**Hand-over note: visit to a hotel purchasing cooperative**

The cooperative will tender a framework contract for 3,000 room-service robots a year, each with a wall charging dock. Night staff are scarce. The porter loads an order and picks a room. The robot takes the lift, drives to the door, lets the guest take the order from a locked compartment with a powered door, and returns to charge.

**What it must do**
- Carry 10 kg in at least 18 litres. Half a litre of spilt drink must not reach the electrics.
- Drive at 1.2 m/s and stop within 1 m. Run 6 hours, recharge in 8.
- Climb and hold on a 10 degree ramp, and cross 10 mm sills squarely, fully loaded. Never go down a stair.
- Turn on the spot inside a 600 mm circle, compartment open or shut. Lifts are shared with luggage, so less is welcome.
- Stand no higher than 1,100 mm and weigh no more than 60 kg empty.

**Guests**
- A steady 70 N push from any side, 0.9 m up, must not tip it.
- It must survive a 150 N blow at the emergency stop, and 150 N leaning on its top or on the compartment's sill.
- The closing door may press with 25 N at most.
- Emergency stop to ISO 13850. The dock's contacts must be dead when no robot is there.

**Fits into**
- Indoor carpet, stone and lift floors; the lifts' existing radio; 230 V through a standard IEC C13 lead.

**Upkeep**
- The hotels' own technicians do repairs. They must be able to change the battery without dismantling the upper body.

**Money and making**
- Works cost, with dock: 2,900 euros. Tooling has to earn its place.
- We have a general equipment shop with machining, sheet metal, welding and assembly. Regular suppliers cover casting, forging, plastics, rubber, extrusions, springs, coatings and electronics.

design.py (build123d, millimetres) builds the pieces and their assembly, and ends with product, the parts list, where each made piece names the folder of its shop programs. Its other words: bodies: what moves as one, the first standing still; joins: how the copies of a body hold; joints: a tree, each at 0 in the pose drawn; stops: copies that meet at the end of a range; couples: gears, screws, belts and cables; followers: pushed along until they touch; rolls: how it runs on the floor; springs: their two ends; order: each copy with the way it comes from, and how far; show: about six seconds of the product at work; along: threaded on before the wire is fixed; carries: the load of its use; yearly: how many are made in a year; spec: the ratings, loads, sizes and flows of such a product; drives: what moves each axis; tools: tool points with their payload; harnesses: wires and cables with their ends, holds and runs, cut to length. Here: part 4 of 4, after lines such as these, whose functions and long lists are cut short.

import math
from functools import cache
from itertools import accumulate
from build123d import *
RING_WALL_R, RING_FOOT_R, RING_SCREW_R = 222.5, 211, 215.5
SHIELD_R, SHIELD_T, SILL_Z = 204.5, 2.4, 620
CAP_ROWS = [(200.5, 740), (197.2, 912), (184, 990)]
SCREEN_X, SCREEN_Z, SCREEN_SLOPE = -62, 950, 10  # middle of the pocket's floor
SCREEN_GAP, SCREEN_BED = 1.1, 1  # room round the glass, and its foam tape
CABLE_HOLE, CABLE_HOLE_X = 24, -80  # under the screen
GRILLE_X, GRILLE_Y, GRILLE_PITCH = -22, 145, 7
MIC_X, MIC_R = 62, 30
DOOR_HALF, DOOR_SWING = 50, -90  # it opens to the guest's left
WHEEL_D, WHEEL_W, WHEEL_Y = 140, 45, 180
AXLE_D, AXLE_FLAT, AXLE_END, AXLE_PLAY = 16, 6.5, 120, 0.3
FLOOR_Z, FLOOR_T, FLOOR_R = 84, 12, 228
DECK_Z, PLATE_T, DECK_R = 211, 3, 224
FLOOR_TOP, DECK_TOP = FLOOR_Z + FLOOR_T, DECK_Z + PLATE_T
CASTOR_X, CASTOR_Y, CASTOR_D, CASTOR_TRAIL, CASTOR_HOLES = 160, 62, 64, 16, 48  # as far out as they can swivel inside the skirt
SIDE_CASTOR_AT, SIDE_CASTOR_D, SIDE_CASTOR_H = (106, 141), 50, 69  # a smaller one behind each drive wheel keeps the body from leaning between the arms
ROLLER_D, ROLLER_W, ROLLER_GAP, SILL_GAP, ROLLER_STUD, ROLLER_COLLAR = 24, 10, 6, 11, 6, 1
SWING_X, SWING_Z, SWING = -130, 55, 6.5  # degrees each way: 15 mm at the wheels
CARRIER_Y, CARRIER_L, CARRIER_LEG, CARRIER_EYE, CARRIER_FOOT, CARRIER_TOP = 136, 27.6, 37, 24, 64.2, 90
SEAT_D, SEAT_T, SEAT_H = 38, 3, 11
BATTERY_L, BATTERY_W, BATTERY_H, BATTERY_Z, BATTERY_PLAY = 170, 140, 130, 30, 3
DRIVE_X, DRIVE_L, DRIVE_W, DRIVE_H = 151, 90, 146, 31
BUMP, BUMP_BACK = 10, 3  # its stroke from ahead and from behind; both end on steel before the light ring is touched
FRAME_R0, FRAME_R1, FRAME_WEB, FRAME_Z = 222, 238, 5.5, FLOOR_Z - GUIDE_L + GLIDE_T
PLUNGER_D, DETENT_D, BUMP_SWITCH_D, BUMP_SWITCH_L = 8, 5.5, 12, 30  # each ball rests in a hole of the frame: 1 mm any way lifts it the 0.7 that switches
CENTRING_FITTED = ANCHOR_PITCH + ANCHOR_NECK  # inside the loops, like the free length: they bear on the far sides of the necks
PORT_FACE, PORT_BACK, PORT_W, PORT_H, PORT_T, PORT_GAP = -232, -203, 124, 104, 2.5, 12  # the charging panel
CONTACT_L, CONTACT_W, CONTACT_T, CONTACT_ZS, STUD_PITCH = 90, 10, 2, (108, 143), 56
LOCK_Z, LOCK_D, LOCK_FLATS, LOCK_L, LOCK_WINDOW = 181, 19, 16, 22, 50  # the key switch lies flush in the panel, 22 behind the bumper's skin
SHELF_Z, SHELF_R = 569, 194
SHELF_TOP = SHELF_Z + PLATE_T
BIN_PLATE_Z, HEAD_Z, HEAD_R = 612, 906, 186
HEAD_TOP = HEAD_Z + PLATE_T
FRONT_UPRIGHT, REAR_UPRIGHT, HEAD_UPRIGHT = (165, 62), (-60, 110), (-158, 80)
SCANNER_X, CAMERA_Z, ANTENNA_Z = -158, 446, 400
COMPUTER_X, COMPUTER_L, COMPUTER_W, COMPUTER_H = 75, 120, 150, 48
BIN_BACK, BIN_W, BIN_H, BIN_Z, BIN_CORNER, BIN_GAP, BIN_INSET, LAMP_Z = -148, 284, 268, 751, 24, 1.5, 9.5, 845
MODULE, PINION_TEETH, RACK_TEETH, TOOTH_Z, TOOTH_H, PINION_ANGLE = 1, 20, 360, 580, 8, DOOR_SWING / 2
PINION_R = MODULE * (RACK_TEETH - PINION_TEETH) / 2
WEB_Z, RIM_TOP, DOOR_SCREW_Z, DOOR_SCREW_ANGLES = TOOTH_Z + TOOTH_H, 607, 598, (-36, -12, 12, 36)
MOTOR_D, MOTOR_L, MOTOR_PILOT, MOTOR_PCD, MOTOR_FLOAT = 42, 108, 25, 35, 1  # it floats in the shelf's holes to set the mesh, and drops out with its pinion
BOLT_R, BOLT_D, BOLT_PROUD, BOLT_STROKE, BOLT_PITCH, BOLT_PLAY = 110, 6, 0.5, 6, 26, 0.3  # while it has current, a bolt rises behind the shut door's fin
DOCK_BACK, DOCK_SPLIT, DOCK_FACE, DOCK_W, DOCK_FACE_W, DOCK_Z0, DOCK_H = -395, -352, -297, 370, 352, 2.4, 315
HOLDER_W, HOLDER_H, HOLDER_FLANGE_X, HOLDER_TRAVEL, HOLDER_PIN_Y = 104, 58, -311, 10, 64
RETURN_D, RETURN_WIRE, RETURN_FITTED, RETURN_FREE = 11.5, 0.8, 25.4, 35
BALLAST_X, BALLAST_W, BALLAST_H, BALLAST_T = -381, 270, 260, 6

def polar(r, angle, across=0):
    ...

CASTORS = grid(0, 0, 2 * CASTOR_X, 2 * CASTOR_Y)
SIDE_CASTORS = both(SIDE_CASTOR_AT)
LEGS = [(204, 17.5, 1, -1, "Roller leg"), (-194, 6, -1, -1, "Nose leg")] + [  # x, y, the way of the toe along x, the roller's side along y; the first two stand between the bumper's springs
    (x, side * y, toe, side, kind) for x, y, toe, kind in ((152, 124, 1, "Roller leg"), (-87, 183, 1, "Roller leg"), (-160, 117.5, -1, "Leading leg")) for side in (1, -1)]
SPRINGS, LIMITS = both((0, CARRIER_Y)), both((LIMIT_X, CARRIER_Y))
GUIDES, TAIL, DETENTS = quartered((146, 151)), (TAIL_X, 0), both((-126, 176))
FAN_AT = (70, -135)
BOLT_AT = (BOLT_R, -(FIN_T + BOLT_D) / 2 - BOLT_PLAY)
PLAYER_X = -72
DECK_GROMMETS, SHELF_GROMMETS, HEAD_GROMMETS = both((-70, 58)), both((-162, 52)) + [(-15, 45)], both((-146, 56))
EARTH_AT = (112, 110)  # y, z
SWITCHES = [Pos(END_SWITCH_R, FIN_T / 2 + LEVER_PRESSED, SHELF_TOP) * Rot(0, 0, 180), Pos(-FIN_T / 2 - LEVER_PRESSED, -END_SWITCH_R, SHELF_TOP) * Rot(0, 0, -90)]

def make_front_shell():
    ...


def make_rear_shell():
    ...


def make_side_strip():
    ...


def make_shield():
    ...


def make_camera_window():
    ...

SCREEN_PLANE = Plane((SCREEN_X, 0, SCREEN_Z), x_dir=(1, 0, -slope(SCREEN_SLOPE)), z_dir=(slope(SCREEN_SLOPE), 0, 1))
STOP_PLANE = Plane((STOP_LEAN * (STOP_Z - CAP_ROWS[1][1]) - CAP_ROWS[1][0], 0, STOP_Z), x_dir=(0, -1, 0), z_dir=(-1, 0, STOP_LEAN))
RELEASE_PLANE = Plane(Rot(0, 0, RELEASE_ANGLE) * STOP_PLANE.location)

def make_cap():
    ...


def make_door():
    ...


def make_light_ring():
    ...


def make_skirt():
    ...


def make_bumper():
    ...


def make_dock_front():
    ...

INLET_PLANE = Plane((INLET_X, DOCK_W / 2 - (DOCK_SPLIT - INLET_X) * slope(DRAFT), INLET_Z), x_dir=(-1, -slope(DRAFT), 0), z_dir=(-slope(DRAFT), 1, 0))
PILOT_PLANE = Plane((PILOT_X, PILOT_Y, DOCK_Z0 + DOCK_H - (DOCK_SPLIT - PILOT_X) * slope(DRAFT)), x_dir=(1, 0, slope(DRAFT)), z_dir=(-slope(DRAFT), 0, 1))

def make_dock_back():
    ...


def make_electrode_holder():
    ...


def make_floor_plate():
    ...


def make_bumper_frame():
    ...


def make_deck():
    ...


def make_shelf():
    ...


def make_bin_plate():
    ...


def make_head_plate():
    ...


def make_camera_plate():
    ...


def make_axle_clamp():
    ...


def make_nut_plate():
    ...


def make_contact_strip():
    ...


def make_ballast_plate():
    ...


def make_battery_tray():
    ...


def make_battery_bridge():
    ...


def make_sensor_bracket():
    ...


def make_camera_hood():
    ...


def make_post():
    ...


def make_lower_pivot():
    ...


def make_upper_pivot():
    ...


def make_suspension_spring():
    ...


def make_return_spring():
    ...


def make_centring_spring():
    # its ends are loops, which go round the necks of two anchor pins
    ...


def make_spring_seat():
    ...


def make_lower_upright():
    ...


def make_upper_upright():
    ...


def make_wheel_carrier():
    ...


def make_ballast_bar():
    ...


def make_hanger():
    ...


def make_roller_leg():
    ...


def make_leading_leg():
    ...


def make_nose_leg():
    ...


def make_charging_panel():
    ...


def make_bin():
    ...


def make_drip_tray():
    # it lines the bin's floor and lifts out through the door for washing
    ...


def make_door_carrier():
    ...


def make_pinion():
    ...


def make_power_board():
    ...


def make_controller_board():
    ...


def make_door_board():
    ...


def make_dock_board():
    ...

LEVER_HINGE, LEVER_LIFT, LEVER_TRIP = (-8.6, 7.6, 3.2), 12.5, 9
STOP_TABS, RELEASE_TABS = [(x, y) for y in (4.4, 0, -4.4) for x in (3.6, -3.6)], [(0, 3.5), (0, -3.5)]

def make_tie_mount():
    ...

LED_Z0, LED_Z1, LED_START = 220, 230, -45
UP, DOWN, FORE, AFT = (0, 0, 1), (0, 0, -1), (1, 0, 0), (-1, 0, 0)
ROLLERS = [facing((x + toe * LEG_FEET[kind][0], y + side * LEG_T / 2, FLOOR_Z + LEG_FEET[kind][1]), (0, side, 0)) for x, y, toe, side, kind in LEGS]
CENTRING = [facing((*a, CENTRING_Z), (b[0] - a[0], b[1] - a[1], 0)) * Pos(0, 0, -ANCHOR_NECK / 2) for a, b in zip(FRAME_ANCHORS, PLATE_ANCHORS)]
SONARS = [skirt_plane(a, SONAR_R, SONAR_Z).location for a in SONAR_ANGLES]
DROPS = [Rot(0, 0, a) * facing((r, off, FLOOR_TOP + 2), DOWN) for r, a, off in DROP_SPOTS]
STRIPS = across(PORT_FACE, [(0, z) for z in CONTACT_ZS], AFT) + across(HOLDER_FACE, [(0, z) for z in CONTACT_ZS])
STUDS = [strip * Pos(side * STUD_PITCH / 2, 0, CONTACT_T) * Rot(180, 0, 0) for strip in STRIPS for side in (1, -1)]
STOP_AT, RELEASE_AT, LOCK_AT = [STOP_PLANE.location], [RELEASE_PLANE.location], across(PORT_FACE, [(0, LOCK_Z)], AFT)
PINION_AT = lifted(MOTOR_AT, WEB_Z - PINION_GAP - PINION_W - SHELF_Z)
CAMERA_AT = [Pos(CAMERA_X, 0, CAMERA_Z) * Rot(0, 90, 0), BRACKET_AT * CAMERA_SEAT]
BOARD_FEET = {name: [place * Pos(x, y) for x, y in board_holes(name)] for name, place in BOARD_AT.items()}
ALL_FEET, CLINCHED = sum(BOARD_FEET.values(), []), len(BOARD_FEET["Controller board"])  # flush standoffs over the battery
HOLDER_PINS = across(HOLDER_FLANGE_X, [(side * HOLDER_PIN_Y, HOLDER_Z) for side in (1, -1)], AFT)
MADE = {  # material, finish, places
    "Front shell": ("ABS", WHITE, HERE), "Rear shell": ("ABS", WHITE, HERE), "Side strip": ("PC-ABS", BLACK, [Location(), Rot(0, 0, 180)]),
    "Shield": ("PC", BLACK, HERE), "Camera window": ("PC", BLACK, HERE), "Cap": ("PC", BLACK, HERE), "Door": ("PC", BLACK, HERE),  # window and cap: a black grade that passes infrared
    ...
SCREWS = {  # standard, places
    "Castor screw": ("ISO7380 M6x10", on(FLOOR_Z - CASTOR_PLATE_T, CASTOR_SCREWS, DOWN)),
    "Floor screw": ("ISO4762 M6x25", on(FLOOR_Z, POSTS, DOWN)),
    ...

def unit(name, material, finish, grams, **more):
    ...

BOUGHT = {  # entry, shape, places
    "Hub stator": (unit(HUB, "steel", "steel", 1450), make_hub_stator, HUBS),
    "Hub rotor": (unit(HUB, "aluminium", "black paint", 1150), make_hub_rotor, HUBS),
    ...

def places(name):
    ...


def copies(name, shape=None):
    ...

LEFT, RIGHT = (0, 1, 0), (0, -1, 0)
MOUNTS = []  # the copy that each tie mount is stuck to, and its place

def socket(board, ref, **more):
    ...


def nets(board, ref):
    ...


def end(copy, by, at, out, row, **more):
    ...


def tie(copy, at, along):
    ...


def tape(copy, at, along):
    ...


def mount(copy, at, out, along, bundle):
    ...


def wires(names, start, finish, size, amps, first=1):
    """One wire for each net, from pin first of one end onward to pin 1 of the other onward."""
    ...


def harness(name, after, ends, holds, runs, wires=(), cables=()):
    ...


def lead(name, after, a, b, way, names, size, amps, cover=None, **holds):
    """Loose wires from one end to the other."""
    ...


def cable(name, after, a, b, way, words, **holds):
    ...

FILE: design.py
def sensor_harness(name, ref, k, hold, way, to_sonar, to_drop, to_switch=None):
    """A sonar in the skirt, the drop sensor behind it, and on the leading side a bumper switch."""
    sonar, drop, names = Plane(SONARS[k - 1]), Plane(DROPS[k - 1]), nets("Controller", ref)
    ends = {"plug": socket("Controller", ref, keyed="colour of the housing"), "drop": end(f"Drop sensor-{k}", "JST GH 3", tuple(drop.origin), UP, tuple(drop.y_dir)),
            "sonar": end(f"Sonar-{k}", "JST GH 4", tuple(sonar.from_local_coords((0, 24, 2.3))), UP, tuple(sonar.x_dir))}
    runs = [{"via": ["plug", *way, "tie"], "cover": "braid"}, ["tie", *to_sonar, "sonar"], ["tie", *to_drop, "drop"]]
    cores = wires(names[:4], "plug", "sonar", "AWG26", 0.02) + wires(names[4:7], "plug", "drop", "AWG26", 0.03, 5)
    if to_switch:
        ends["switch"] = end(f"Bumper switch-{k - 1}", "lead", (*DETENTS[k - 2], FLOOR_Z + BUMP_SWITCH_L), UP, FORE, pitch=2)
        runs.append(["tie", *to_switch, "switch"])
        cores += wires(names[7:], "plug", "switch", "AWG26", 0.02, 8)
    return harness(name, "Panel screw-1", ends, {"tie": {**hold, "after": "@deck"}}, runs, cores)


def button_tabs(copy, plane, tabs, depth):
    pins = {str(k): tuple(plane.from_local_coords((x, y, -depth))) for k, (x, y) in enumerate(tabs, 1)}
    return end(copy, "spade 2.8", tuple(plane.offset(-depth).origin), tuple(-plane.z_dir), tuple(plane.y_dir), pins=pins)


def camera_plug(k, **more):
    face = Plane(CAMERA_AT[k - 1])
    return end(f"Camera-{k}", "USB-C", tuple(face.origin), tuple(-face.z_dir), tuple(face.x_dir), **more)


def bin_mounts(y, bundle):
    return {"foot": mount("Bin-1", (BIN_BACK, y, 650), AFT, UP, bundle), "neck": mount("Bin-1", (BIN_BACK, y, 780), AFT, UP, bundle)}


def switch_tags(k):
    face = Plane(SWITCHES[k - 1])
    return end(f"Microswitch-{k}", "solder", tuple(face.from_local_coords((0, -9.3, 3.2))), tuple(-face.y_dir), tuple(face.x_dir), pitch=16)


def contact_ring(k, out):
    stud = Plane(STUDS[2 * k - 2] * Pos(0, 0, CONTACT_T + PORT_T + 2.4))
    return end(f"Contact stud-{2 * k - 1}", "ring M3", tuple(stud.origin), out, tuple(stud.z_dir))


def computer_port(by, y):
    return end("Computer-1", by, (COMPUTER_X - COMPUTER_L / 2, y, PORTS_Z), AFT, LEFT)


DRIVE_TOP, PORTS_Z, PLAYER_Z, PLATE_FACE = FLOOR_TOP + DRIVE_H, DECK_TOP + 18, HEAD_TOP + 10, BALLAST_X + BALLAST_T
TRUNK_X, TRUNK_Y = REAR_UPRIGHT[0], REAR_UPRIGHT[1] - 13
PATCH = {"kind": "slim Cat6 patch cable", "d": 3.8, "amps": 0.02}
USB = {"kind": "USB cable", "d": 4, "amps": 0.6}
MOTOR_WIRES = [[net, f"a.{k}", f"b.{k}", f"AWG{16 if k < 4 else 26} PTFE {colour}", 8.6 if k < 4 else 0.03] for k, (net, colour) in enumerate(  # 8.6 A a phase give 5 N m
    zip("U V W +5V GND HALL_U HALL_V HALL_W ENC_A ENC_B".split(), "yellow green blue red black yellow green blue white grey".split()), 1)] + [
    ["BRAKE", "a.11", "brake.1", "AWG26 PTFE orange", 0.2], ["GND", "a.12", "brake.2", "AWG26 PTFE brown", 0.2]]
# Rails: VBAT and +24V, 25.6 V 14 A from the battery through a 20 A fuse, on AWG12; CHARGE, 29.2 V 5 A from the dock through a 7 A fuse and a diode.
# DRIVE, 25.6 V 12 A through the drive relay: servo drive, and from it each hub motor with its Hall sensors and encoder by one motor cable.
# Resistors charge DRIVE before the relay closes; the controller reads it, and doesn't start again if it has stayed up after a stop.
# BRAKE, 25.6 V 0.4 A through 1 A fuses, by a branch of each motor cable: from DRIVE through a second relay;
# or, for pushing, from the battery through the key switch's off contact, the stop button's third contact and the release button, while that is held.
# VSW, 25.6 V 3 A through a 5 A fuse and the key switch: the converters, and the stop button.
# The stop button's second contact feeds RUN, which has a bleeder and no capacitor: the drive's ENABLE, without which it ramps to rest in 0.7 s,
# and through a diode VDOOR, 25.6 V 0.25 A: the door's bridge and motor.
# Its first feeds both relays' coils, which a capacitor holds for that time; then the drive is dead and the brakes fall.
# First 12 V converter, 2.6 of 5 A: +12V, 2.2 A, fuse 3.15 A: computer with both cameras; +12V_SCAN, fuse 1 A: scanner, fan.
# Second, 2.1 of 3 A: +12V_AUX, fuse 2 A: door bolt, bin lamp, and screen computer with display, speakers and microphones; +12V_RING, fuse 1.5 A: light ring.
# +5V, converter and fuse 1 A: controller, with inputs for three sonars, three drop sensors and two bumper switches. The door board reads the end switches.
# CAN joins controller, servo drive, door board and the battery's gauge; a serial line the controller and the computer; Ethernet the scanner and both computers; USB both cameras.
HARNESSES = [
    # both of the pack's leads end at the power board's corner, which a hand reaches with the bumper off
    lead("Battery", "Tray screw-1", socket("Power", "J1", keyed="pins, where the drive's has sockets"), end("Battery-1", "lead", (20 - BATTERY_L / 2, 52, BATTERY_Z + BATTERY_H), UP, RIGHT, pitch=5),
         [125, (-110, 64, 162), (-88, 56, 190)], nets("Power", "J1"), "AWG12 silicone", 14),
    lead("Battery gauge", "Tray screw-1", socket("Power", "J11"), end("Battery-1", "lead", (10 - BATTERY_L / 2, 63, BATTERY_Z + BATTERY_H), UP, FORE, pitch=2),
         [110, (-108, 82, 150), (-90, 72, 176)], nets("Power", "J11"), "AWG26", 0.02, "twisted"),
    lead("Drive supply", "Panel screw-1", socket("Power", "J2"), end("Servo drive-1", "XT60", (122, 36, DRIVE_TOP), UP, LEFT),
         [140, (-112, 86, 162), (-90, 84, 120), "rear", 111, "front", 150, (88, 80, 124), (102, 64, 174)], nets("Power", "J2"), "AWG12 silicone", 12,
         rear=mount("Floor plate-1", (-55, 79, FLOOR_TOP), UP, FORE, 9.2), front=mount("Floor plate-1", (55, 79, FLOOR_TOP), UP, FORE, 9.2)),
    harness("Charging strips", "Panel screw-1", {"plug": socket("Power", "J3"), "minus": contact_ring(1, LEFT), "plus": contact_ring(2, LEFT)}, {},
            [["plug", 100, (-184, 22, 138), (-210, 4, 116), "minus"], ["plug", 100, (-184, 30, 148), (-212, 6, 146), "plus"]],
            [["GND", "plug.1", "minus.1", "AWG18 black", 5], ["CHARGE", "plug.2", "plus.1", "AWG18 red", 5]]),
    lead("Power switch", "Panel screw-1", socket("Power", "J4"), end("Power switch-1", "spade 4.8", (PORT_FACE + LOCK_L + 1, 0, LOCK_Z), FORE, UP, pitch=7), [130, (-122, 17, 160), (-164, 3, 181)], nets("Power", "J4"), "AWG20", 3),
    lead("Controller link", "Panel screw-1", socket("Power", "J6"), socket("Controller", "J1"), [150, (-108, -42, 172), (-80, -22, 200)], nets("Power", "J6"), "AWG26", 0.8, "braid"),
    lead("Drive bus", "Panel screw-1", socket("Controller", "J5"), end("Servo drive-1", "JST PH 5", (122, -20, DRIVE_TOP), UP, LEFT), [135, (78, -19, 200), (114, -20, 168)], nets("Controller", "J5"), "AWG26", 0.02, "twisted"),
    sensor_harness("Front sensors", "J4", 1, mount("Deck-1", (160, 0, DECK_Z), DOWN, FORE, 4), [120, (78, 8, 202)], [125, (196, 22, 178), (222, 10, 180)], [131, (199, -15, 165)]),
    *[sensor_harness(f"{name} sensors", ref, k, mount("Deck-1", (-118, side * 110, DECK_Z), DOWN, (-0.8, side * 0.6, 0), 5), [143, (-38, side * 52, 202)], [160, (-165, side * 135, 180), (-208, side * 108, 182)],
                     [148, (-156, side * 116, 184), (-192, side * 93, 138)], [135, (-134, side * 158, 175)]) for name, ref, k, side in (("Left", "J2", 2, 1), ("Right", "J3", 3, -1))],
    *[harness(f"{name} motor", "Deck screw-1",
              {"a": end(f"Hub stator-{k}", "lead", (0, side * AXLE_END, WHEEL_D / 2), (0, -side, 0), FORE, pitch=0.6), "brake": socket("Power", ref),
               "b": end("Servo drive-1", "Mini-Fit 2x5", (168, side * 40, DRIVE_TOP), UP, FORE, amps=9, keyed="colour of the housing")},
              {"deck": mount("Deck-1", (70, side * 88, DECK_Z), DOWN, FORE, 7), "aft": mount("Deck-1", (-60, side * 84, DECK_Z), DOWN, FORE, 2)},
              [{"via": ["a", 190, (2, side * 99, 84), (8, side * 92, 140), (35, side * 89, 193), "deck", 150, (130, side * 78, 199), (163, side * 50, 170), "b"], "cover": "sleeve"},
               {"via": ["deck", 140, (30, side * 82, 205), "aft", 145, (-112, side * 92, 180), "brake"], "cover": "twisted"}],
              MOTOR_WIRES) for name, ref, k, side in (("Left", "J9", 1, 1), ("Right", "J10", 2, -1))],
    lead("Light ring", "Ring screw-1", socket("Controller", "J6"), end("LED strip-1", "lead", (*polar(RING_WALL_R + 1.2, LED_START), 225), (*polar(0, LED_START, -1), 0), UP, pitch=2.5),
         [85, (6, -40, 200), "hatch", 108, (100, -96, 198), "tie", 70, (*polar(220, -48), 205), (*polar(226.5, -48), 214)], nets("Controller", "J6"), "AWG24", 0.8,
         hatch=mount("Deck-1", (55, -58, DECK_Z), DOWN, (1, -0.5, 0), 3), tie=mount("Deck-1", (*polar(185, LED_START), DECK_Z), DOWN, (1, -1, 0), 3)),
    lead("Computer link", "Computer screw-1", socket("Controller", "J7"), computer_port("JST PH 4", 58), [148, (-62, 36, 197), (*DECK_GROMMETS[0], DECK_TOP), (-46, 60, 236)], nets("Controller", "J7"), "AWG26", 0.02, "twisted"),
    cable("Scanner network", "Computer screw-1", end("Scanner-1", "RJ45", (SCANNER_X + 30, 12, PORTS_Z), FORE, LEFT), computer_port("RJ45", -8), [110, (-56, 2, 240)], PATCH),
    *[cable(f"Antenna {k}", f"Antenna-{k}", end(f"Antenna-{k}", "lead", (TRUNK_X + 13, side * REAR_UPRIGHT[1], ANTENNA_Z - 45), DOWN, LEFT), end("Computer-1", "SMA", (50, side * COMPUTER_W / 2, 240), (0, side, 0), FORE),
            [57, "tie", 140, (-25, side * 118, 262), (35, side * 122, 243)], {"kind": "coax", "d": 1.8, "amps": 0.02},
            tie=tie(f"Lower upright-{k + 2}", (TRUNK_X + 11.5, side * (REAR_UPRIGHT[1] + 5), 300), UP)) for k, side in ((1, 1), (2, -1))],
    cable("Camera", "Groove screw-3", camera_plug(1), end("Computer-1", "USB-A", (COMPUTER_X + COMPUTER_L / 2, 10, PORTS_Z), FORE, LEFT),
          [165, (108, 12, 420), (150, 44, 368), "tie", 140, (192, 28, 262)], USB, tie=tie("Lower upright-1", (FRONT_UPRIGHT[0] - 4, FRONT_UPRIGHT[1] - 12.5, 330), UP)),
    harness("Column", "Upright screw-5",
            {"supply": socket("Power", "J7"), "feed": socket("Power", "J8"), "door": socket("Door", "J1", fitted_in_place=True), "computer": computer_port("JST VH 2", -55),
             "scanner": end("Scanner-1", "JST PH 2", (SCANNER_X + 30, -15, PORTS_Z), FORE, LEFT), "fan": end("Fan frame-1", "JST PH 2", (FAN_AT[0], FAN_AT[1] + 20, DECK_TOP + 5), LEFT, FORE)},
            {"under": {"at": (-128, -72, 150), "along": (1, 0, 1)}, "over": {"at": (*DECK_GROMMETS[1], 230), "along": UP}, "deck": tape("Deck-1", (5, -100, DECK_TOP + 1.5), FORE),
             "low": tie("Lower upright-4", (TRUNK_X, -TRUNK_Y, 320), UP), "high": tie("Lower upright-4", (TRUNK_X, -TRUNK_Y, 465), UP)},
            [["supply", 60, "under"], ["feed", 50, "under"], {"via": ["under", 115, (-82, -61, 186), (*DECK_GROMMETS[1], DECK_Z), "over", 105, "low", 147, "high", 125, (-68, -55, 515), "door"], "cover": "braid"},
             ["over", 95, (-45, -57, 250), "computer"], ["over", 95, (-80, -42, 248), (-100, -18, 234), "scanner"], ["over", 110, (-52, -72, 246), (-25, -94, 222), "deck", 80, (56, -98, 218), "fan"]],
            wires(nets("Power", "J8"), "feed", "door", "AWG24", 1) + wires(["+12V", "GND"], "supply", "computer", "AWG22", 2.2)
            + wires(["+12V_SCAN", "GND"], "supply", "scanner", "AWG24", 0.35, 3) + wires(["+12V_SCAN", "GND"], "supply", "fan", "AWG24", 0.1, 5)),
    lead("Door motor", "Buffer screw-1", socket("Door", "J2"), end("Door motor-1", "solder", (*polar(PINION_R, PINION_ANGLE), SHELF_Z - MOTOR_L - 6), DOWN, (*polar(1, PINION_ANGLE), 0), pitch=20),
         [145, (-38, 6, 530), (10, -28, 552), "shelf", 125, (84, -84, 548), "can", 105, (104, -104, 440), (112, -112, 428)], nets("Door", "J2"), "AWG22", 0.25, "twisted",
         shelf=mount("Shelf-1", (*polar(70, PINION_ANGLE), SHELF_Z), DOWN, (*polar(1, PINION_ANGLE), 0), 3), can=tie("Door motor-1", (*polar(PINION_R - MOTOR_D / 2, PINION_ANGLE), SHELF_Z - 80), DOWN)),
    lead("Door lock", "Buffer screw-1", socket("Door", "J5"), end("Door lock-1", "lead", (BOLT_R - 9, BOLT_AT[1], SHELF_Z - 20), AFT, LEFT, pitch=2),
         [135, (-72, 34, 536), (-30, 26, 550), "shelf", 88, (75, 0, 553)], nets("Door", "J5"), "AWG26", 0.2, "twisted", shelf=mount("Shelf-1", (25, 18, SHELF_Z), DOWN, FORE, 2)),
    harness("Door switches", "Buffer screw-1", {"plug": socket("Door", "J3"), "shut": switch_tags(1), "open": switch_tags(2)},
            {"over": {"at": (*SHELF_GROMMETS[2], SHELF_TOP + 3), "along": UP}, "front": tape("Shelf-1", (50, 45, SHELF_TOP + 1), FORE), "side": tape("Shelf-1", (-42, -45, SHELF_TOP + 1), RIGHT)},
            [["plug", 110, (-36, 0, 536), (-20, 34, 542), "over"], ["over", 75, (2, 46, 586), "front", 65, (88, 38, 575), "shut"], ["over", 105, (-28, 30, 586), "side", 70, (-38, -88, 575), "open"]],
            wires(["SHUT", "GND"], "plug", "shut", "AWG26", 0.02) + wires(["OPEN", "GND"], "plug", "open", "AWG26", 0.02, 3)),
    harness("Head supply", "Upright screw-12", {"plug": socket("Door", "J4"), "player": end("Screen computer-1", "JST XH 2", (PLAYER_X - 35, -18, PLAYER_Z), AFT, LEFT), "lamp": end("Bin lamp-1", "JST PH 2", (BIN_BACK - 3, -38, LAMP_Z - 10), DOWN, LEFT)},
            bin_mounts(-46, 4.2),
            [{"via": ["plug", 190, (-140, -25, 528), (-163, -49, SHELF_Z), "foot", 132, "neck", 210, (-153, -53, 850), (-147, -55, HEAD_Z), (-138, -30, 930), "player"], "cover": "braid"}, ["neck", 60, "lamp"]],
            wires(["+12V_AUX", "GND"], "plug", "player", "AWG22", 0.95) + wires(["+12V_AUX", "LAMP_LOW"], "plug", "lamp", "AWG24", 0.15, 3)),
    cable("Head network", "Upright screw-12", computer_port("RJ45", 25), end("Screen computer-1", "RJ45", (PLAYER_X, 39, PLAYER_Z), LEFT, FORE, fitted_in_place=True),
          [146, (-38, 42, 256), "first", 137, "second", 260, (-100, 76, 512), (-152, 52, 538), (-163, 49, SHELF_Z), "foot", 132, "neck", 280, (-152, 53, 850), (-144, 56, HEAD_Z), (-132, 82, 940), (-92, 100, 924)], PATCH,
          first=tie("Lower upright-3", (TRUNK_X, TRUNK_Y, 325), UP), second=tie("Lower upright-3", (TRUNK_X, TRUNK_Y, 460), UP), **bin_mounts(46, 4)),
    cable("Head camera", "Upright screw-12", computer_port("USB-A", -32), camera_plug(2, exit=RIGHT, after="Bracket screw-1"),
          [150, (-40, -50, 262), "first", 114, "second", 270, (-100, -82, 505), (-152, -58, 536), (-161, -55, SHELF_Z), "foot", 132, "neck", 150, (-153, -60, 860), (-151, -35, 885)], USB,
          first=tie("Lower upright-4", (TRUNK_X + 7, -TRUNK_Y, 340), UP), second=tie("Lower upright-4", (TRUNK_X + 7, -TRUNK_Y, 452), UP), **bin_mounts(-61, 4)),
    harness("Head safety", "Upright screw-12",
            {"power": socket("Power", "J5"), "stop": button_tabs("Stop button-1", STOP_PLANE, STOP_TABS, 29), "release": button_tabs("Release button-1", RELEASE_PLANE, RELEASE_TABS, 17)},
            {"low": tie("Lower upright-3", (TRUNK_X - 6, TRUNK_Y, 340), UP), "high": tie("Lower upright-3", (TRUNK_X - 6, TRUNK_Y, 452), UP), **bin_mounts(61, 5),
             "head": {"at": (HEAD_GROMMETS[0][0] - 2, HEAD_GROMMETS[0][1] - 2, HEAD_TOP + 4), "along": UP}},
            [{"via": ["power", 295, (-135, 85, 177), (-90, 70, 197), (-72, 60, DECK_TOP), (-66, 74, 280), "low", 114, "high", 260, (-105, 84, 503), (-152, 60, 536), (-161, 55, SHELF_Z), "foot", 132, "neck", 140, (-153, 60, 860), "head"], "cover": "braid"},
             ["head", 115, (-128, 54, 938), (-116, 20, 934), "stop"], ["head", 105, (-134, 60, 940), (-120, 32, 934), "release"]],
            wires(nets("Power", "J5")[:5], "power", "stop", "AWG24", 0.4) + [["FREE_LINK", "stop.6", "release.1", "AWG24 brown", 0.4], ["PUSH", "power.6", "release.2", "AWG24 grey", 0.4]]),
    *[lead(f"Speaker {k}", "Head screw-1", end("Screen computer-1", "JST PH 2", (PLAYER_X + 35, side * 24, PLAYER_Z), FORE, LEFT), end(f"Speaker-{k}", "lead", (GRILLE_X + 15, side * (GRILLE_Y - 17), PLAYER_Z), (0, -side, 0), FORE, pitch=2),
           [125, (-10, side * 45, 917)], ["SPEAKER+", "SPEAKER-"], "AWG26", 0.6, "twisted") for k, side in ((1, 1), (2, -1))],
    lead("Microphones", "Head screw-1", end("Screen computer-1", "JST GH 4", (PLAYER_X + 35, 0, PLAYER_Z), FORE, LEFT), end("Microphone array-1", "JST GH 4", (MIC_X - 35, 0, HEAD_TOP + 4), AFT, LEFT),
         [65, (-4, 0, 921)], ["+5V", "D-", "D+", "GND"], "AWG28", 0.15, "twisted"),
    cable("Display", "Upright screw-12", end("Screen computer-1", "JST SH 14", (PLAYER_X, -39, PLAYER_Z), RIGHT, FORE),
          end("Screen frame-1", "JST SH 14", tuple(SCREEN_PLANE.from_local_coords((CABLE_HOLE_X - SCREEN_X, 0, SCREEN_BED))), tuple(-SCREEN_PLANE.z_dir), LEFT),
          [170, (-68, -85, 920), (-72, -85, 940), (-80, -25, 934)], {"kind": "flexible display cable", "d": 3, "amps": 0.6}),
    harness("Dock mains", "Pilot lamp-1",
            {"inlet": end("Mains inlet-1", "spade 6.3", tuple(INLET_PLANE.from_local_coords((0, 0, -25))), RIGHT, DOWN, pitch=10), "earth": end("Earth screw-1", "ring M4", (PLATE_FACE + 0.5, *EARTH_AT), DOWN, FORE),
             "charger": end("Charger-1", "ferrule", (PLATE_FACE + 15, 79.5, 215), LEFT, UP, pitch=8)}, {"tie": mount("Ballast plate-1", (PLATE_FACE, 127, 160), FORE, UP, 6)},
            [{"via": ["inlet", 120, (-364, 127, 82), "tie", 85, (-366, 114, 204), "charger"], "cover": "sleeve"}, ["inlet", 70, (-372, 118, 64), "earth"]],
            [["L", "inlet.1", "charger.1", "0.75 mm2 brown", 1.8], ["N", "inlet.2", "charger.2", "0.75 mm2 blue", 1.8], ["PE", "inlet.3", "earth.1", "0.75 mm2 green-yellow"]]),
    lead("Charger output", "Pilot lamp-1", socket("Dock", "J1"), end("Charger-1", "ferrule", (PLATE_FACE + 15, -79.5, 200), RIGHT, UP, pitch=8), [140, (-336, -115, 116), (-352, -112, 182)], nets("Dock", "J1"), "AWG18", 5),
    lead("Pilot lamp", "Pilot lamp-1", socket("Dock", "J3"), end("Pilot lamp-1", "lead", tuple(PILOT_PLANE.from_local_coords((0, 0, -18))), DOWN, LEFT, pitch=2),
         [90, (-350, -46, 86), "plate", 140, (-344, -8, 176), "tape", 122, (-356, 108, 274)], nets("Dock", "J3"), "AWG26", 0.02,
         plate=tape("Ballast plate-1", (PLATE_FACE + 1, -35, 135), UP), tape=tape("Charger-1", (PLATE_FACE + 31, 45, 220), (0, 1, 1))),
    harness("Electrodes", "Pilot lamp-1", {"plug": socket("Dock", "J2"), "minus": contact_ring(3, RIGHT), "plus": contact_ring(4, RIGHT)}, {"tie": mount("Ballast plate-1", (PLATE_FACE, -5, 50), FORE, LEFT, 5)},
            [["plug", 115, (-334, -72, 48), (-360, -36, 48), "tie"], ["tie", 220, (-358, 36, 72), (-335, 15, 110), (-262, 0, 110), "minus"], ["tie", 255, (-364, 46, 82), (-340, 18, 138), (-262, 0, 141), "plus"]],
            [["RETURN", "plug.1", "minus.1", "AWG18 silicone black", 5], ["CHARGE", "plug.2", "plus.1", "AWG18 silicone red", 5]])]
BOUGHT["Tie mount"] = (unit("self-adhesive cable tie mount 12.5 x 12.5", "pa6", "white plastic", 0.4), make_tie_mount, [place for _, place in MOUNTS])


# ================================================================ Bodies, joints and order of assembly
def some(name, *numbers):
    """The names of these copies of a piece, or of all of them."""
    return [f"{name}-{k}" for k in numbers or range(1, len(places(name)) + 1)]


def every(*names):
    return [copy for name in names for copy in some(name)]


def span(first, last):
    return range(first, last + 1)


def put(names, way, travel=60):
    return {"put": [names] if isinstance(names, str) else names, "from": list(way), "travel": travel}


def axis_of(place):
    return [round(v, 6) for v in Plane(place).z_dir]


def spot(place, *point):
    return [round(v, 2) for v in (place * Pos(*point)).position]


def drive(name, *numbers, travel=25):
    """Steps that bring these copies in along their own axes."""
    ways = {}
    for copy in some(name, *numbers):
        ways.setdefault(tuple(axis_of(places(name)[int(copy.rpartition("-")[2]) - 1])), []).append(copy)
    return [put(names, way, travel) for way, names in ways.items()]


def group(name, first, *steps):
    return {"group": name, "steps": [{"put": [first]}, *steps]}


def board_steps(name):
    names = list(BOARD_FEET)
    before = sum(len(BOARD_FEET[other]) for other in names[:names.index(name)])
    feet = span(before + 1, before + len(BOARD_FEET[name]))
    standoffs = drive("Standoff", *(k - CLINCHED for k in feet)) if before else []
    return [*standoffs, *drive(name), *drive("Board screw", *feet)]


def contact_steps(k):
    way = axis_of(STRIPS[k - 1])
    return [put(f"@contact {k}", way, 30), *drive("Contact nut", 2 * k - 1, 2 * k, travel=90), *drive("Terminal nut", k, travel=90)]


def leg_steps(k):
    kinds = [kind for *_, kind in LEGS[:k]]
    return [group(f"leg {k}", f"{kinds[-1]}-{kinds.count(kinds[-1])}", put([f"Roller stud-{k}", f"Roller-{k}"], axis_of(ROLLERS[k - 1]), 25)), put(f"@leg {k}", DOWN, 110), *drive("Leg washer", k), *drive("Leg screw", k)]


def button_steps(name, plane):
    return [put([f"{name}-1", f"{name} head-1"], plane.z_dir), {"put": [f"{name} nut-1"], "path": [list(-35 * plane.z_dir), [0, 0, -220]]}]


def mounts(copy):
    return [f"Tie mount-{k}" for k, (host, _) in enumerate(MOUNTS, 1) if host == copy]


def joint(name, kind, parent, at, axis, reach=None, **more):
    return {"name": name, "type": kind, "on": parent, "moves": name, "at": list(at), "axis": list(axis), **({"range": reach} if reach else {}), **more}


ERRAND = 600
SIDES = [(1, "left", 1), (2, "right", -1)]
SWIVELS = [(kind, k, at, d) for kind, spots, d in (("Castor", CASTORS, CASTOR_D), ("Side castor", SIDE_CASTORS, SIDE_CASTOR_D)) for k, at in enumerate(spots, 1)]
LEVERS = ["door shut switch", "door open switch"]
BUMP_TURN = round(math.degrees(BUMP / math.dist(TAIL, GUIDES[2])), 2)
DOCK = every("Dock back", "Dock front", "Ballast plate", "Charger", "Dock board", "Mains inlet", "Pilot lamp", "Insert", "Guide screw", "Guide washer", "Dock foot",
             "Charger screw", "Earth screw", "Earth lock washer", "Ballast screw", "Dock screw") + some("Standoff")[-4:] + some("Board screw")[-4:] + some("Return spring") + mounts("Ballast plate-1")
BODIES = {
    "chassis": ["Floor plate-1"],
    **{f"{name} suspension": [f"{piece}-{k}" for piece in ("Wheel carrier", "Axle clamp", "Hub stator", "Spring seat", "Seat screw")] + some("Bush", 2 * k - 1, 2 * k) + some("Clamp screw", *span(4 * k - 3, 4 * k))
       for k, name, _ in SIDES},
    **{f"{name} wheel": [f"Hub rotor-{k}", f"Hub tyre-{k}", *some("Hub bearing", 2 * k - 1, 2 * k)] for k, name, _ in SIDES},
    **{f"castor swivel {n}": [f"{kind} fork-{k}"] for n, (kind, k, _, _) in enumerate(SWIVELS, 1)},
    **{f"castor roll {n}": [f"{kind} wheel-{k}"] for n, (kind, k, _, _) in enumerate(SWIVELS, 1)},
    **{f"anti-tip roller {k}": [copy] for k, copy in enumerate(some("Roller"), 1)},
    "door": every("Door", "Door edge", "Door carrier", "Door screw", "Bearing outer ring"),
    "door pinion": every("Pinion", "Door motor shaft", "Set screw"),
    "bumper": every("Bumper frame", "Bumper", "Skirt", "Skirt screw", "Short anchor", "Sonar", "Sonar sleeve"),
    **{f"{name} bumper switch": [f"Bumper plunger-{k}"] for k, name, _ in SIDES},
    "stop button": ["Stop button head-1"], "release button": ["Release button head-1"], "power switch": ["Key barrel-1"], "door bolt": ["Door bolt-1"], "fan": ["Fan rotor-1"],
    **{name: [f"Switch lever-{k}"] for k, name in enumerate(LEVERS, 1)},
    "dock": DOCK,
    "electrodes": ["Electrode holder-1", *some("Contact strip", 3, 4), *some("Contact stud", *span(5, 8)), *some("Contact nut", *span(5, 8)), *some("Terminal nut", 3, 4)]}

JOINTS = [
    *[joint(f"{name} suspension", "hinge", "chassis", (SWING_X, side * CARRIER_Y, SWING_Z), RIGHT, [-SWING, SWING]) for _, name, side in SIDES],
    *[joint(f"{name} wheel", "hinge", f"{name} suspension", (0, side * WHEEL_Y, WHEEL_D / 2), (0, 1, 0)) for _, name, side in SIDES],
    *[joint(f"castor swivel {n}", "hinge", "chassis", (x, y, FLOOR_Z), UP) for n, (_, _, (x, y), _) in enumerate(SWIVELS, 1)],
    *[joint(f"castor roll {n}", "hinge", f"castor swivel {n}", (x + CASTOR_TRAIL, y, d / 2), (0, 1, 0)) for n, (_, _, (x, y), d) in enumerate(SWIVELS, 1)],
    *[joint(f"anti-tip roller {k}", "hinge", "chassis", spot(place, 0, 0, ROLLER_COLLAR + ROLLER_W / 2), (0, 1, 0)) for k, place in enumerate(ROLLERS, 1)],
    joint("door", "hinge", "chassis", (0, 0, WEB_Z), UP, [DOOR_SWING, 0]),
    joint("door pinion", "hinge", "chassis", PINION_AT[0].position, UP),
    joint("bumper", "turn-slide", "chassis", (*TAIL, FRAME_Z + PLATE_T / 2), FORE, {"slide": [-BUMP_BACK, BUMP], "turn": [-BUMP_TURN, BUMP_TURN]}, about=list(UP)),
    *[joint(f"{name} bumper switch", "slide", "chassis", (*DETENTS[k - 1], FLOOR_Z), UP, [0, 1.5]) for k, name, _ in SIDES],
    joint("stop button", "slide", "chassis", STOP_AT[0].position, -STOP_PLANE.z_dir, [0, 4]),
    joint("release button", "slide", "chassis", RELEASE_AT[0].position, -RELEASE_PLANE.z_dir, [0, 2]),
    joint("power switch", "hinge", "chassis", LOCK_AT[0].position, AFT, [0, 90]),
    joint("door bolt", "slide", "chassis", (*BOLT_AT, SHELF_Z), UP, [0, BOLT_STROKE]),
    joint("fan", "hinge", "chassis", (*FAN_AT, DECK_TOP), UP),
    *[joint(name, "hinge", "chassis", spot(place, *LEVER_HINGE), DOWN, [a - LEVER_TRIP * (name == "door shut switch") for a in (0, 10.5)]) for name, place in zip(LEVERS, SWITCHES)],
    joint("dock", "slide", "chassis", (DOCK_SPLIT, 0, 0), AFT, [0, ERRAND], loose=True),
    joint("electrodes", "slide", "dock", HOLDER_PINS[0].position, AFT, [0, HOLDER_TRAVEL])]

JOINS = [
    *[[f"Bush-{k}", f"Wheel carrier-{(k + 1) // 2}", "press"] for k in span(1, 4)],
    *[[ring, host, "glue"] for ring, host in zip(some("Stop ring"), ["Floor plate-1"] * 2 + some("Stop washer"))],
    *[[pin, host, "press"] for name, host in (("Long anchor", "Floor plate-1"), ("Locating pin", "Floor plate-1"), ("Short anchor", "Bumper frame-1")) for pin in some(name)],
    *[[pin, host, "press"] for pin, host in zip(some("Clocking pin"), ["Deck-1"] * 4 + ["Shelf-1"] * 3)],
    *[join for k in span(1, 6) for join in ([f"Sonar sleeve-{k}", "Skirt-1" if k < 3 else "Bumper-1", "snap"], [f"Sonar-{(k + 1) // 2}", f"Sonar sleeve-{k}", "press"])],
    *[[f"Contact stud-{k}", f"Contact strip-{(k + 1) // 2}", "press"] for k in span(1, 8)],
    *[[nut, "Sensor bracket-1", "press"] for nut in some("Clinch nut")],
    *[[standoff, "Battery bridge-1", "press"] for standoff in some("Clinch standoff")],
    *[[insert, host, "press"] for name, host in (("Insert", "Dock front-1"), ("Cap insert", "Cap-1"), ("Shell insert", "Front shell-1")) for insert in some(name)],  # knurled and melted in
    *[[grommet, sheet, "snap"] for grommet, sheet in zip(some("Grommet"), ["Deck-1"] * 2 + ["Shelf-1"] * 3 + ["Head plate-1"] * 2)],
    *[[strip, "Front shell-1", "glue"] for strip in every("Side strip", "Brush strip")],
    *[["Rear shell-1", strip, "snap"] for strip in some("Side strip")],
    *[[foot, half, "glue"] for foot, half in zip(some("Dock foot"), ["Dock front-1"] * 2 + ["Dock back-1"] * 6)],
    *[[mount, host, "glue"] for mount, (host, _) in zip(some("Tie mount"), MOUNTS)],
    ["Bearing outer ring-1", "Door carrier-1", "glue"], ["Bearing outer ring-2", "Door-1", "glue"], ["Bearing inner ring-2", "Upper pivot-1", "glue"],  # epoxy; retaining compound on the pivot
    ["Shield-1", "Front shell-1", "glue"], ["Sill strip-1", "Shield-1", "glue"], ["Drip tray-1", "Bin-1", "rests"],
    ["Camera window-1", "Front shell-1", "glue"], ["Screen tape-1", "Cap-1", "glue"], ["Screen frame-1", "Screen tape-1", "glue"],
    ["LED strip-1", "Light ring-1", "glue"], ["Bin lamp-1", "Bin-1", "glue"], ["Foam pad-1", "Battery bridge-1", "glue"], ["Foam pad-2", "Bin plate-1", "glue"], ["Foam pad-3", "Bin plate-1", "glue"],
    ["Antenna-1", "Lower upright-3", "glue"], ["Antenna-2", "Lower upright-4", "glue"],
    ["Door edge-1", "Door-1", "glue"], ["Camera hood-1", "Camera-2", "press"], ["Mains inlet-1", "Dock back-1", "snap"], ["Pilot lamp-1", "Dock back-1", "snap"]]

ORDER = [
    # the rolling base
    {"put": ["Floor plate-1"]}, put(every("Long anchor", "Locating pin") + some("Stop ring", 1, 2), DOWN),
    put(some("Post"), UP), *drive("Floor screw"),
    group("frame", "Bumper frame-1", put(some("Short anchor"), DOWN)), put("@frame", DOWN, 100), put(some("Bumper washer"), DOWN, 90), *drive("Bumper screw", travel=90),
    *[put([f"Bumper switch-{k}", f"Bumper plunger-{k}"], UP) for k in (1, 2)], put(some("Bumper switch nut"), UP),
    # each arm is built on the bench with its hanger and hub motor, and goes onto its two locating pins
    *[group(f"{name} arm", f"Wheel carrier-{k}", *drive("Bush", 2 * k - 1, 2 * k), put(f"Hanger-{k}", (0, -side, 0)), *drive("Swing pin", k, travel=60), put(f"Spring seat-{k}", UP), *drive("Seat screw", k),
            put([f"Hub stator-{k}", *BODIES[f"{name} wheel"]], DOWN, 150), put(f"Axle clamp-{k}", DOWN, 70), *drive("Clamp screw", *span(4 * k - 3, 4 * k), travel=80)) for k, name, side in SIDES],
    put("@left arm", DOWN, 160), *drive("Hanger screw", 1, 3), put("@right arm", DOWN, 160), *drive("Hanger screw", 2, 4),
    put(some("Stop ring", 3, 4), DOWN), put(some("Stop washer"), DOWN), *drive("Limit screw", travel=90),
    put("Ballast bar-1", DOWN, 100), *drive("Bar screw", 1, 2), put("Ballast bar-2", DOWN, 100), *drive("Bar screw", 3, 4),
    put(some("Stem spacer"), DOWN, 100), *[put([f"Side castor {part}-{k}" for part in ("stem", "fork", "wheel")], DOWN, 110) for k in (1, 2)],
    *[put([f"Castor plate-{k}", f"Castor fork-{k}", f"Castor wheel-{k}"], DOWN, 100) for k in span(1, 4)], *drive("Castor screw", travel=90), put(some("Centring spring"), DOWN, 90),
    *[step for k in span(1, len(LEGS)) for step in leg_steps(k)],
    put(mounts("Floor plate-1"), UP),
    group("bridge", "Battery bridge-1", put(some("Clinch standoff"), DOWN, 90), put("Foam pad-1", DOWN, 90), *board_steps("Controller board")), put("@bridge", UP, 130), *drive("Bridge screw"),
    put("Servo drive-1", UP, 130), *drive("Drive screw"), *board_steps("Power board"),
    put(some("Drop sensor"), UP, 80), *drive("Sensor screw"),
    *[group(f"contact {k}", f"Contact strip-{k}", put(some("Contact stud", 2 * k - 1, 2 * k), axis_of(STRIPS[k - 1]), 20)) for k in span(1, 4)],
    group("panel", "Charging panel-1", *contact_steps(1), *contact_steps(2), put(["Power switch-1", "Key barrel-1"], AFT), put("Power switch nut-1", FORE)),
    put("@panel", UP, 130), *drive("Panel screw"),
    # deck and column; a press holds the deck down on the springs until its screws are in
    group("deck", "Deck-1", put(some("Grommet", 1, 2) + some("Clocking pin", *span(1, 4)), UP), put("Scanner-1", UP), *drive("Scanner screw"), put(some("Lower upright"), UP), *drive("Upright screw", *span(1, 4)),
          put(["Fan frame-1", "Fan rotor-1"], UP), *drive("Fan screw"), put(mounts("Deck-1") + some("Spring seat", 3, 4), DOWN), *drive("Seat screw", 3, 4)),
    put(some("Suspension spring"), UP, 130), put("@deck", UP), *drive("Deck screw"),
    # the pack goes in from below on its tray, as it does in service
    group("pack", "Battery tray-1", put("Battery-1", UP)), put("@pack", DOWN, 170), *drive("Tray screw", travel=90),
    group("ring", "Light ring-1", put("LED strip-1", DOWN, 30)), put("@ring", UP, 400), *drive("Ring screw"),
    put("Computer-1", UP, 400), *drive("Computer screw"), *drive("Antenna"),
    put(some("Slot nut", *span(1, 4)), UP, 310),
    group("camera", "Camera plate-1", put("Camera-1", FORE), *drive("Camera screw", 1, 2)), put("@camera", AFT), *drive("Groove screw", 3, 4),
    # shelf, door drive and bin
    group("shelf", "Shelf-1", put(some("Grommet", 3, 4, 5) + some("Clocking pin", 5, 6, 7), UP), put(["Door motor-1", "Door motor shaft-1"], DOWN), *drive("Motor screw"), put("Pinion-1", UP), *drive("Set screw"),
          *board_steps("Door board"), put(["Door lock-1", "Door bolt-1"], DOWN), *drive("Lock screw", travel=50), put(mounts("Shelf-1"), DOWN),
          *[put([f"Microswitch-{k}", f"Switch lever-{k}"], UP) for k in (1, 2)], put(some("Nut plate"), DOWN), *drive("Short switch screw"), put(some("Door buffer"), UP), *drive("Buffer screw"),
          put(every("Lower pivot", "Bin post", "Upper upright"), UP), put("Pivot washer-1", DOWN), *drive("Pivot screw", 1), *drive("Bin plate screw", 1, 2, 3), *drive("Upright screw", 9, 10, 11)),
    put("@shelf", UP, 130), *drive("Upright screw", *span(5, 8)),
    group("carrier", "Door carrier-1", put(["Bearing inner ring-1", "Bearing outer ring-1"], DOWN)), put("@carrier", UP),
    put("Bin plate-1", UP, 310), *drive("Bin plate screw", 4, 5, 6), *drive("Pivot screw", 2), put(some("Foam pad", 2, 3), UP),
    put(some("Slot nut", 5, 6), UP, 260), put(some("Slot nut", 7, 8), UP, 130),
    group("bin", "Bin-1", put("Bin lamp-1", AFT), put(mounts("Bin-1"), AFT)), put("@bin", UP, 310), *drive("Groove screw", *span(5, 8)), put("Drip tray-1", FORE, 360),
    group("door", "Door-1", put(["Bearing inner ring-2", "Bearing outer ring-2"], UP), put("Door edge-1", (*polar(0, DOOR_HALF, 1), 0), 30)), put("@door", UP, 330), *drive("Door screw"),
    # head
    group("sensors", "Sensor bracket-1", *drive("Clinch nut"), *drive("Camera", 2), *drive("Camera screw", 3, 4), *drive("Camera hood")),
    group("head", "Head plate-1", put(some("Grommet", 6, 7), UP), put("Upper pivot-1", DOWN), *drive("Pivot screw", 3), put(every("Screen computer", "Speaker", "Microphone array"), UP), *drive("Head screw"),
          put("@sensors", DOWN), *drive("Bracket screw")),
    put("@head", UP, 110), *drive("Upright screw", 12, 13, 14),
    group("cap", "Cap-1", *button_steps("Stop button", STOP_PLANE), *button_steps("Release button", RELEASE_PLANE),
          *drive("Cap insert", travel=220), put(every("Long cap post", "Short cap post"), DOWN, 220), *drive("Screen tape"), put(["Screen frame-1", "Screen-1"], SCREEN_PLANE.z_dir)),
    put("@cap", UP, 220), {"put": some("Cap screw"), "path": [[0, 0, -200], [-150, 0, 0]]},
    # covers; they come off a dead robot with its door shut: the rear shell by two screws in the scanner's slot, then the front shell from behind
    group("front", "Front shell-1", *drive("Shell insert", travel=200), put(["Side strip-1", "Brush strip-1"], RIGHT), put(["Side strip-2", "Brush strip-2"], LEFT),
          put("Shield-1", FORE), put("Camera window-1", FORE), put("Sill strip-1", AFT, 220)),
    put("@front", FORE, 260), *drive("Shell screw", travel=40), put("Rear shell-1", AFT, 260), *drive("Groove screw", 1, 2, travel=160),
    *[group(name.lower(), f"{name}-1", *drive("Sonar sleeve", *span(2 * ks[0] - 1, 2 * ks[-1])), *[put(f"Sonar-{k}", -Plane(SONARS[k - 1]).z_dir) for k in ks]) for name, ks in (("Skirt", (1,)), ("Bumper", (2, 3)))],
    put("@skirt", FORE, 260), put("@bumper", AFT, 260), *drive("Skirt screw", travel=90),
    # dock
    group("electrodes", "Electrode holder-1", *contact_steps(3), *contact_steps(4)),
    group("dock front", "Dock front-1", *drive("Insert", travel=60), put("@electrodes", AFT, 130), put(some("Return spring"), AFT), *drive("Guide washer"), *drive("Guide screw", travel=60)),
    group("dock", "Dock back-1", put("Ballast plate-1", FORE, 80), *drive("Ballast screw"), put("Charger-1", FORE), *drive("Charger screw"), *drive("Earth lock washer"), *drive("Earth screw"), *board_steps("Dock board"),
          put(mounts("Ballast plate-1"), FORE), *drive("Mains inlet", travel=40), *drive("Pilot lamp"), put("@dock front", FORE), *drive("Dock screw", travel=100), put(some("Dock foot", *span(1, 4)), DOWN), put(some("Dock foot", *span(5, 8)), AFT)),
    put("@dock", AFT)]

if __name__ == "__main__":
    assembly = Compound(children=[
        *copies("Front shell", make_front_shell()),  # Front shell
        *copies("Rear shell", make_rear_shell()),  # Rear shell
        *copies("Side strip", make_side_strip()),  # Side strip
        *copies("Shield", make_shield()),  # Shield
        *copies("Camera window", make_camera_window()),  # Camera window
        *copies("Cap", make_cap()),  # Cap
        *copies("Door", make_door()),  # Door
        *copies("Light ring", make_light_ring()),  # Light ring
        *copies("Skirt", make_skirt()),  # Skirt
        *copies("Bumper", make_bumper()),  # Bumper
        *copies("Bin", make_bin()),  # Bin
        *copies("Drip tray", make_drip_tray()),  # Drip tray
        *copies("Door carrier", make_door_carrier()),  # Door carrier
        *copies("Charging panel", make_charging_panel()),  # Charging panel
        *copies("Camera hood", make_camera_hood()),  # Camera hood
        *copies("Dock front", make_dock_front()),  # Dock front
        *copies("Dock back", make_dock_back()),  # Dock back
        *copies("Electrode holder", make_electrode_holder()),  # Electrode holder
        *copies("Floor plate", make_floor_plate()),  # Floor plate
        *copies("Deck", make_deck()),  # Deck
        *copies("Shelf", make_shelf()),  # Shelf
        *copies("Bin plate", make_bin_plate()),  # Bin plate
        *copies("Head plate", make_head_plate()),  # Head plate
        *copies("Camera plate", make_camera_plate()),  # Camera plate
        *copies("Axle clamp", make_axle_clamp()),  # Axle clamp
        *copies("Contact strip", make_contact_strip()),  # Contact strip
        *copies("Ballast plate", make_ballast_plate()),  # Ballast plate
        *copies("Battery tray", make_battery_tray()),  # Battery tray
        *copies("Battery bridge", make_battery_bridge()),  # Battery bridge
        *copies("Sensor bracket", make_sensor_bracket()),  # Sensor bracket
        *copies("Nut plate", make_nut_plate()),  # Nut plate
        *copies("Post", make_post()),  # Post
        *copies("Bumper frame", make_bumper_frame()),  # Bumper frame
        *copies("Lower pivot", make_lower_pivot()),  # Lower pivot
        *copies("Upper pivot", make_upper_pivot()),  # Upper pivot
        *copies("Wheel carrier", make_wheel_carrier()),  # Wheel carrier
        *copies("Ballast bar", make_ballast_bar()),  # Ballast bar
        *copies("Roller leg", make_roller_leg()),  # Roller leg
        *copies("Leading leg", make_leading_leg()),  # Leading leg
        *copies("Nose leg", make_nose_leg()),  # Nose leg
        *copies("Hanger", make_hanger()),  # Hanger
        *copies("Spring seat", make_spring_seat()),  # Spring seat
        *copies("Suspension spring", make_suspension_spring()),  # Suspension spring
        *copies("Centring spring", make_centring_spring()),  # Centring spring
        *copies("Return spring", make_return_spring()),  # Return spring
        *copies("Lower upright", make_lower_upright()),  # Lower upright
        *copies("Upper upright", make_upper_upright()),  # Upper upright
        *copies("Pinion", make_pinion()),  # Pinion
        *copies("Controller board", make_controller_board()),  # Controller board
        *copies("Power board", make_power_board()),  # Power board
        *copies("Door board", make_door_board()),  # Door board
        *copies("Dock board", make_dock_board()),  # Dock board
        *copies("Hub stator"),  # Hub stator
        *copies("Hub rotor"),  # Hub rotor
        *copies("Hub bearing"),  # Hub bearing
        *copies("Hub tyre"),  # Hub tyre
        *copies("Castor plate"),  # Castor plate
        *copies("Castor fork"),  # Castor fork
        *copies("Castor wheel"),  # Castor wheel
        *copies("Side castor stem"),  # Side castor stem
        *copies("Side castor fork"),  # Side castor fork
        *copies("Side castor wheel"),  # Side castor wheel
        *copies("Stem spacer"),  # Stem spacer
        *copies("Roller stud"),  # Roller stud
        *copies("Roller"),  # Roller
        *copies("Leg washer"),  # Leg washer
        *copies("Locating pin"),  # Locating pin
        *copies("Bush"),  # Bush
        *copies("Swing pin"),  # Swing pin
        *copies("Limit screw"),  # Limit screw
        *copies("Stop washer"),  # Stop washer
        *copies("Stop ring"),  # Stop ring
        *copies("Battery"),  # Battery
        *copies("Foam pad"),  # Foam pad
        *copies("Servo drive"),  # Servo drive
        *copies("Sonar"),  # Sonar
        *copies("Sonar sleeve"),  # Sonar sleeve
        *copies("Drop sensor"),  # Drop sensor
        *copies("Bumper switch"),  # Bumper switch
        *copies("Bumper plunger"),  # Bumper plunger
        *copies("Bumper switch nut"),  # Bumper switch nut
        *copies("Microswitch"),  # Microswitch
        *copies("Switch lever"),  # Switch lever
        *copies("Stop button"),  # Stop button
        *copies("Stop button head"),  # Stop button head
        *copies("Stop button nut"),  # Stop button nut
        *copies("Power switch"),  # Power switch
        *copies("Key barrel"),  # Key barrel
        *copies("Power switch nut"),  # Power switch nut
        *copies("Release button"),  # Release button
        *copies("Release button head"),  # Release button head
        *copies("Release button nut"),  # Release button nut
        *copies("Contact stud"),  # Contact stud
        *copies("Contact nut"),  # Contact nut
        *copies("Terminal nut"),  # Terminal nut
        *copies("Bumper screw"),  # Bumper screw
        *copies("Bumper washer"),  # Bumper washer
        *copies("Long anchor"),  # Long anchor
        *copies("Short anchor"),  # Short anchor
        *copies("Clocking pin"),  # Clocking pin
        *copies("Scanner"),  # Scanner
        *copies("Computer"),  # Computer
        *copies("Antenna"),  # Antenna
        *copies("Camera"),  # Camera
        *copies("Fan frame"),  # Fan frame
        *copies("Fan rotor"),  # Fan rotor
        *copies("LED strip"),  # LED strip
        *copies("Door motor"),  # Door motor
        *copies("Door motor shaft"),  # Door motor shaft
        *copies("Door lock"),  # Door lock
        *copies("Door bolt"),  # Door bolt
        *copies("Door edge"),  # Door edge
        *copies("Set screw"),  # Set screw
        *copies("Motor screw"),  # Motor screw
        *copies("Brush strip"),  # Brush strip
        *copies("Sill strip"),  # Sill strip
        *copies("Bearing inner ring"),  # Bearing inner ring
        *copies("Bearing outer ring"),  # Bearing outer ring
        *copies("Pivot washer"),  # Pivot washer
        *copies("Door buffer"),  # Door buffer
        *copies("Bin post"),  # Bin post
        *copies("Standoff"),  # Standoff
        *copies("Clinch standoff"),  # Clinch standoff
        *copies("Slot nut"),  # Slot nut
        *copies("Grommet"),  # Grommet
        *copies("Clinch nut"),  # Clinch nut
        *copies("Cap insert"),  # Cap insert
        *copies("Shell insert"),  # Shell insert
        *copies("Long cap post"),  # Long cap post
        *copies("Short cap post"),  # Short cap post
        *copies("Bin lamp"),  # Bin lamp
        *copies("Screen computer"),  # Screen computer
        *copies("Speaker"),  # Speaker
        *copies("Microphone array"),  # Microphone array
        *copies("Screen tape"),  # Screen tape
        *copies("Screen frame"),  # Screen frame
        *copies("Screen"),  # Screen
        *copies("Charger"),  # Charger
        *copies("Earth lock washer"),  # Earth lock washer
        *copies("Mains inlet"),  # Mains inlet
        *copies("Pilot lamp"),  # Pilot lamp
        *copies("Insert"),  # Insert
        *copies("Guide screw"),  # Guide screw
        *copies("Guide washer"),  # Guide washer
        *copies("Dock foot"),  # Dock foot
        *copies("Tie mount"),  # Tie mount
        *copies("Castor screw"),  # Castor screw
        *copies("Floor screw"),  # Floor screw
        *copies("Hanger screw"),  # Hanger screw
        *copies("Bar screw"),  # Bar screw
        *copies("Leg screw"),  # Leg screw
        *copies("Seat screw"),  # Seat screw
        *copies("Deck screw"),  # Deck screw
        *copies("Clamp screw"),  # Clamp screw
        *copies("Tray screw"),  # Tray screw
        *copies("Bridge screw"),  # Bridge screw
        *copies("Drive screw"),  # Drive screw
        *copies("Panel screw"),  # Panel screw
        *copies("Skirt screw"),  # Skirt screw
        *copies("Sensor screw"),  # Sensor screw
        *copies("Bracket screw"),  # Bracket screw
        *copies("Short switch screw"),  # Short switch screw
        *copies("Ring screw"),  # Ring screw
        *copies("Scanner screw"),  # Scanner screw
        *copies("Computer screw"),  # Computer screw
        *copies("Fan screw"),  # Fan screw
        *copies("Upright screw"),  # Upright screw
        *copies("Bin plate screw"),  # Bin plate screw
        *copies("Pivot screw"),  # Pivot screw
        *copies("Buffer screw"),  # Buffer screw
        *copies("Lock screw"),  # Lock screw
        *copies("Camera screw"),  # Camera screw
        *copies("Groove screw"),  # Groove screw
        *copies("Shell screw"),  # Shell screw
        *copies("Door screw"),  # Door screw
        *copies("Head screw"),  # Head screw
        *copies("Cap screw"),  # Cap screw
        *copies("Board screw"),  # Board screw
        *copies("Charger screw"),  # Charger screw
        *copies("Earth screw"),  # Earth screw
        *copies("Ballast screw"),  # Ballast screw
        *copies("Dock screw"),  # Dock screw
    ])

product = {
    "name": "Hotel delivery robot with charging dock",
    "yearly": 3000,
    "pieces": {**{name: {"folder": name.lower().replace(" ", "_"), "material": material, "finish": finish} for name, (material, finish, _) in MADE.items()},
               **{name: entry for name, (entry, _, _) in BOUGHT.items()}, **{name: {"bought": standard} for name, (standard, _) in SCREWS.items()}},
    "bodies": BODIES,
    "joins": JOINS,
    "joints": JOINTS,
    "stops": [*[{"joint": f"{name} suspension", "at": at, "between": [f"Wheel carrier-{k}", f"Stop ring-{ring}"]} for k, name, _ in SIDES for at, ring in ((SWING, k), (-SWING, k + 2))],
              {"joint": "door", "at": 0, "between": ["Door carrier-1", "Door buffer-1"]}, {"joint": "door", "at": DOOR_SWING, "between": ["Door carrier-1", "Door buffer-2"]},
              {"joint": "bumper.slide", "at": BUMP, "between": ["Bumper frame-1", "Bumper screw-3"]}, {"joint": "bumper.slide", "at": -BUMP_BACK, "between": ["Bumper frame-1", "Bumper screw-5"]},
              {"joint": "electrodes", "at": 0, "between": ["Electrode holder-1", "Dock front-1"]}, {"joint": "electrodes", "at": HOLDER_TRAVEL, "between": ["Electrode holder-1", "Guide washer-1"]}],
    "couples": [{"follows": "door pinion", "drive": "door", "ratio": RACK_TEETH / PINION_TEETH, "between": ["Pinion-1", "Door carrier-1"]}],
    "followers": [*[{"joint": name, "between": [f"Switch lever-{k}", "Door carrier-1"], "toward": -1} for k, name in enumerate(LEVERS, 1)],
                  *[{"joint": f"{name} bumper switch", "between": [f"Bumper plunger-{k}", "Bumper frame-1"], "toward": -1} for k, name, _ in SIDES]],
    "springs": [*[{"copy": f"Suspension spring-{k}", "from": ["chassis", [x, y, DECK_Z - SEAT_T]], "to": [f"{name} suspension", [x, y, CARRIER_TOP + SEAT_T]]} for (k, name, _), (x, y) in zip(SIDES, SPRINGS)],
                *[{"copy": f"Centring spring-{k}", "from": ["chassis", spot(place, 0, 0, CENTRING_FITTED)], "to": ["bumper", spot(place, 0, 0, 0)]} for k, place in enumerate(CENTRING, 1)],
                *[{"copy": f"Return spring-{k}", "from": ["dock", spot(place, 0, 0, RETURN_FITTED)], "to": ["electrodes", spot(place, 0, 0, 0)]} for k, place in enumerate(places("Return spring"), 1)]],
    "drives": [*[{"joint": f"{name} wheel", "by": [f"Hub stator-{k}", f"Hub rotor-{k}"], "rated": 5, "peak": 9, "speed": 980, "brake": True} for k, name, _ in SIDES],  # 1.2 m/s
               {"joint": "door", "by": ["Door motor-1", "Door motor shaft-1"], "rated": 2, "peak": 3, "speed": 33, "brake": False},  # it turns back at 2, and the bridge's limit of 0.17 A gives 3
               {"joint": "door bolt", "by": ["Door lock-1", "Door bolt-1"], "rated": 0.5, "peak": 0.5, "speed": 100, "brake": False}],
    "tools": [{"on": "Bin-1", "at": [15, 0, SILL_Z + 6], "payload_kg": 10}],
    "carries": [{"on": ["Bin-1"], "newtons": 100}],
    "rolls": {"along": list(AFT), "wheels": [[f"{name} wheel", f"Hub tyre-{k}"] for k, name, _ in SIDES] + [[f"castor roll {n}", f"{kind} wheel-{k}"] for n, (kind, k, _, _) in enumerate(SWIVELS, 1)]},
    "harnesses": HARNESSES,
    "order": ORDER,
    "show": [{"light": True, "seconds": 0.3}, {"move": {"door bolt": BOLT_STROKE}, "seconds": 0.2}, {"move": {"roll": -ERRAND, "dock": ERRAND}, "seconds": 2.4}, {"move": {"door bolt": 0}, "seconds": 0.2},
             {"move": {"door": DOOR_SWING}, "seconds": 2.7}, {"move": {"door": 0}, "seconds": 2.7}, {"move": {"roll": 0, "dock": 0}, "seconds": 2}],
    "spec": {"grams": 50000, "volts": 25.6, "watts": 80, "run_hours": 6,
             "loads": [{"on": "Cap-1", "newtons": 150, "way": list(FORE), "at": spot(STOP_AT[0], 0, 0, 0)},  # a blow on the stop button
                       {"on": "Cap-1", "newtons": 150, "way": list(DOWN), "at": [60, -120, 924]},  # a guest leans on it
                       {"on": "Bin-1", "newtons": 150, "way": list(DOWN), "at": [170, 0, SILL_Z]},
                       {"on": "Cap-1", "newtons": 70, "way": list(LEFT), "at": [0, -CAP_ROWS[1][0], CAP_ROWS[1][1]]}]},
}
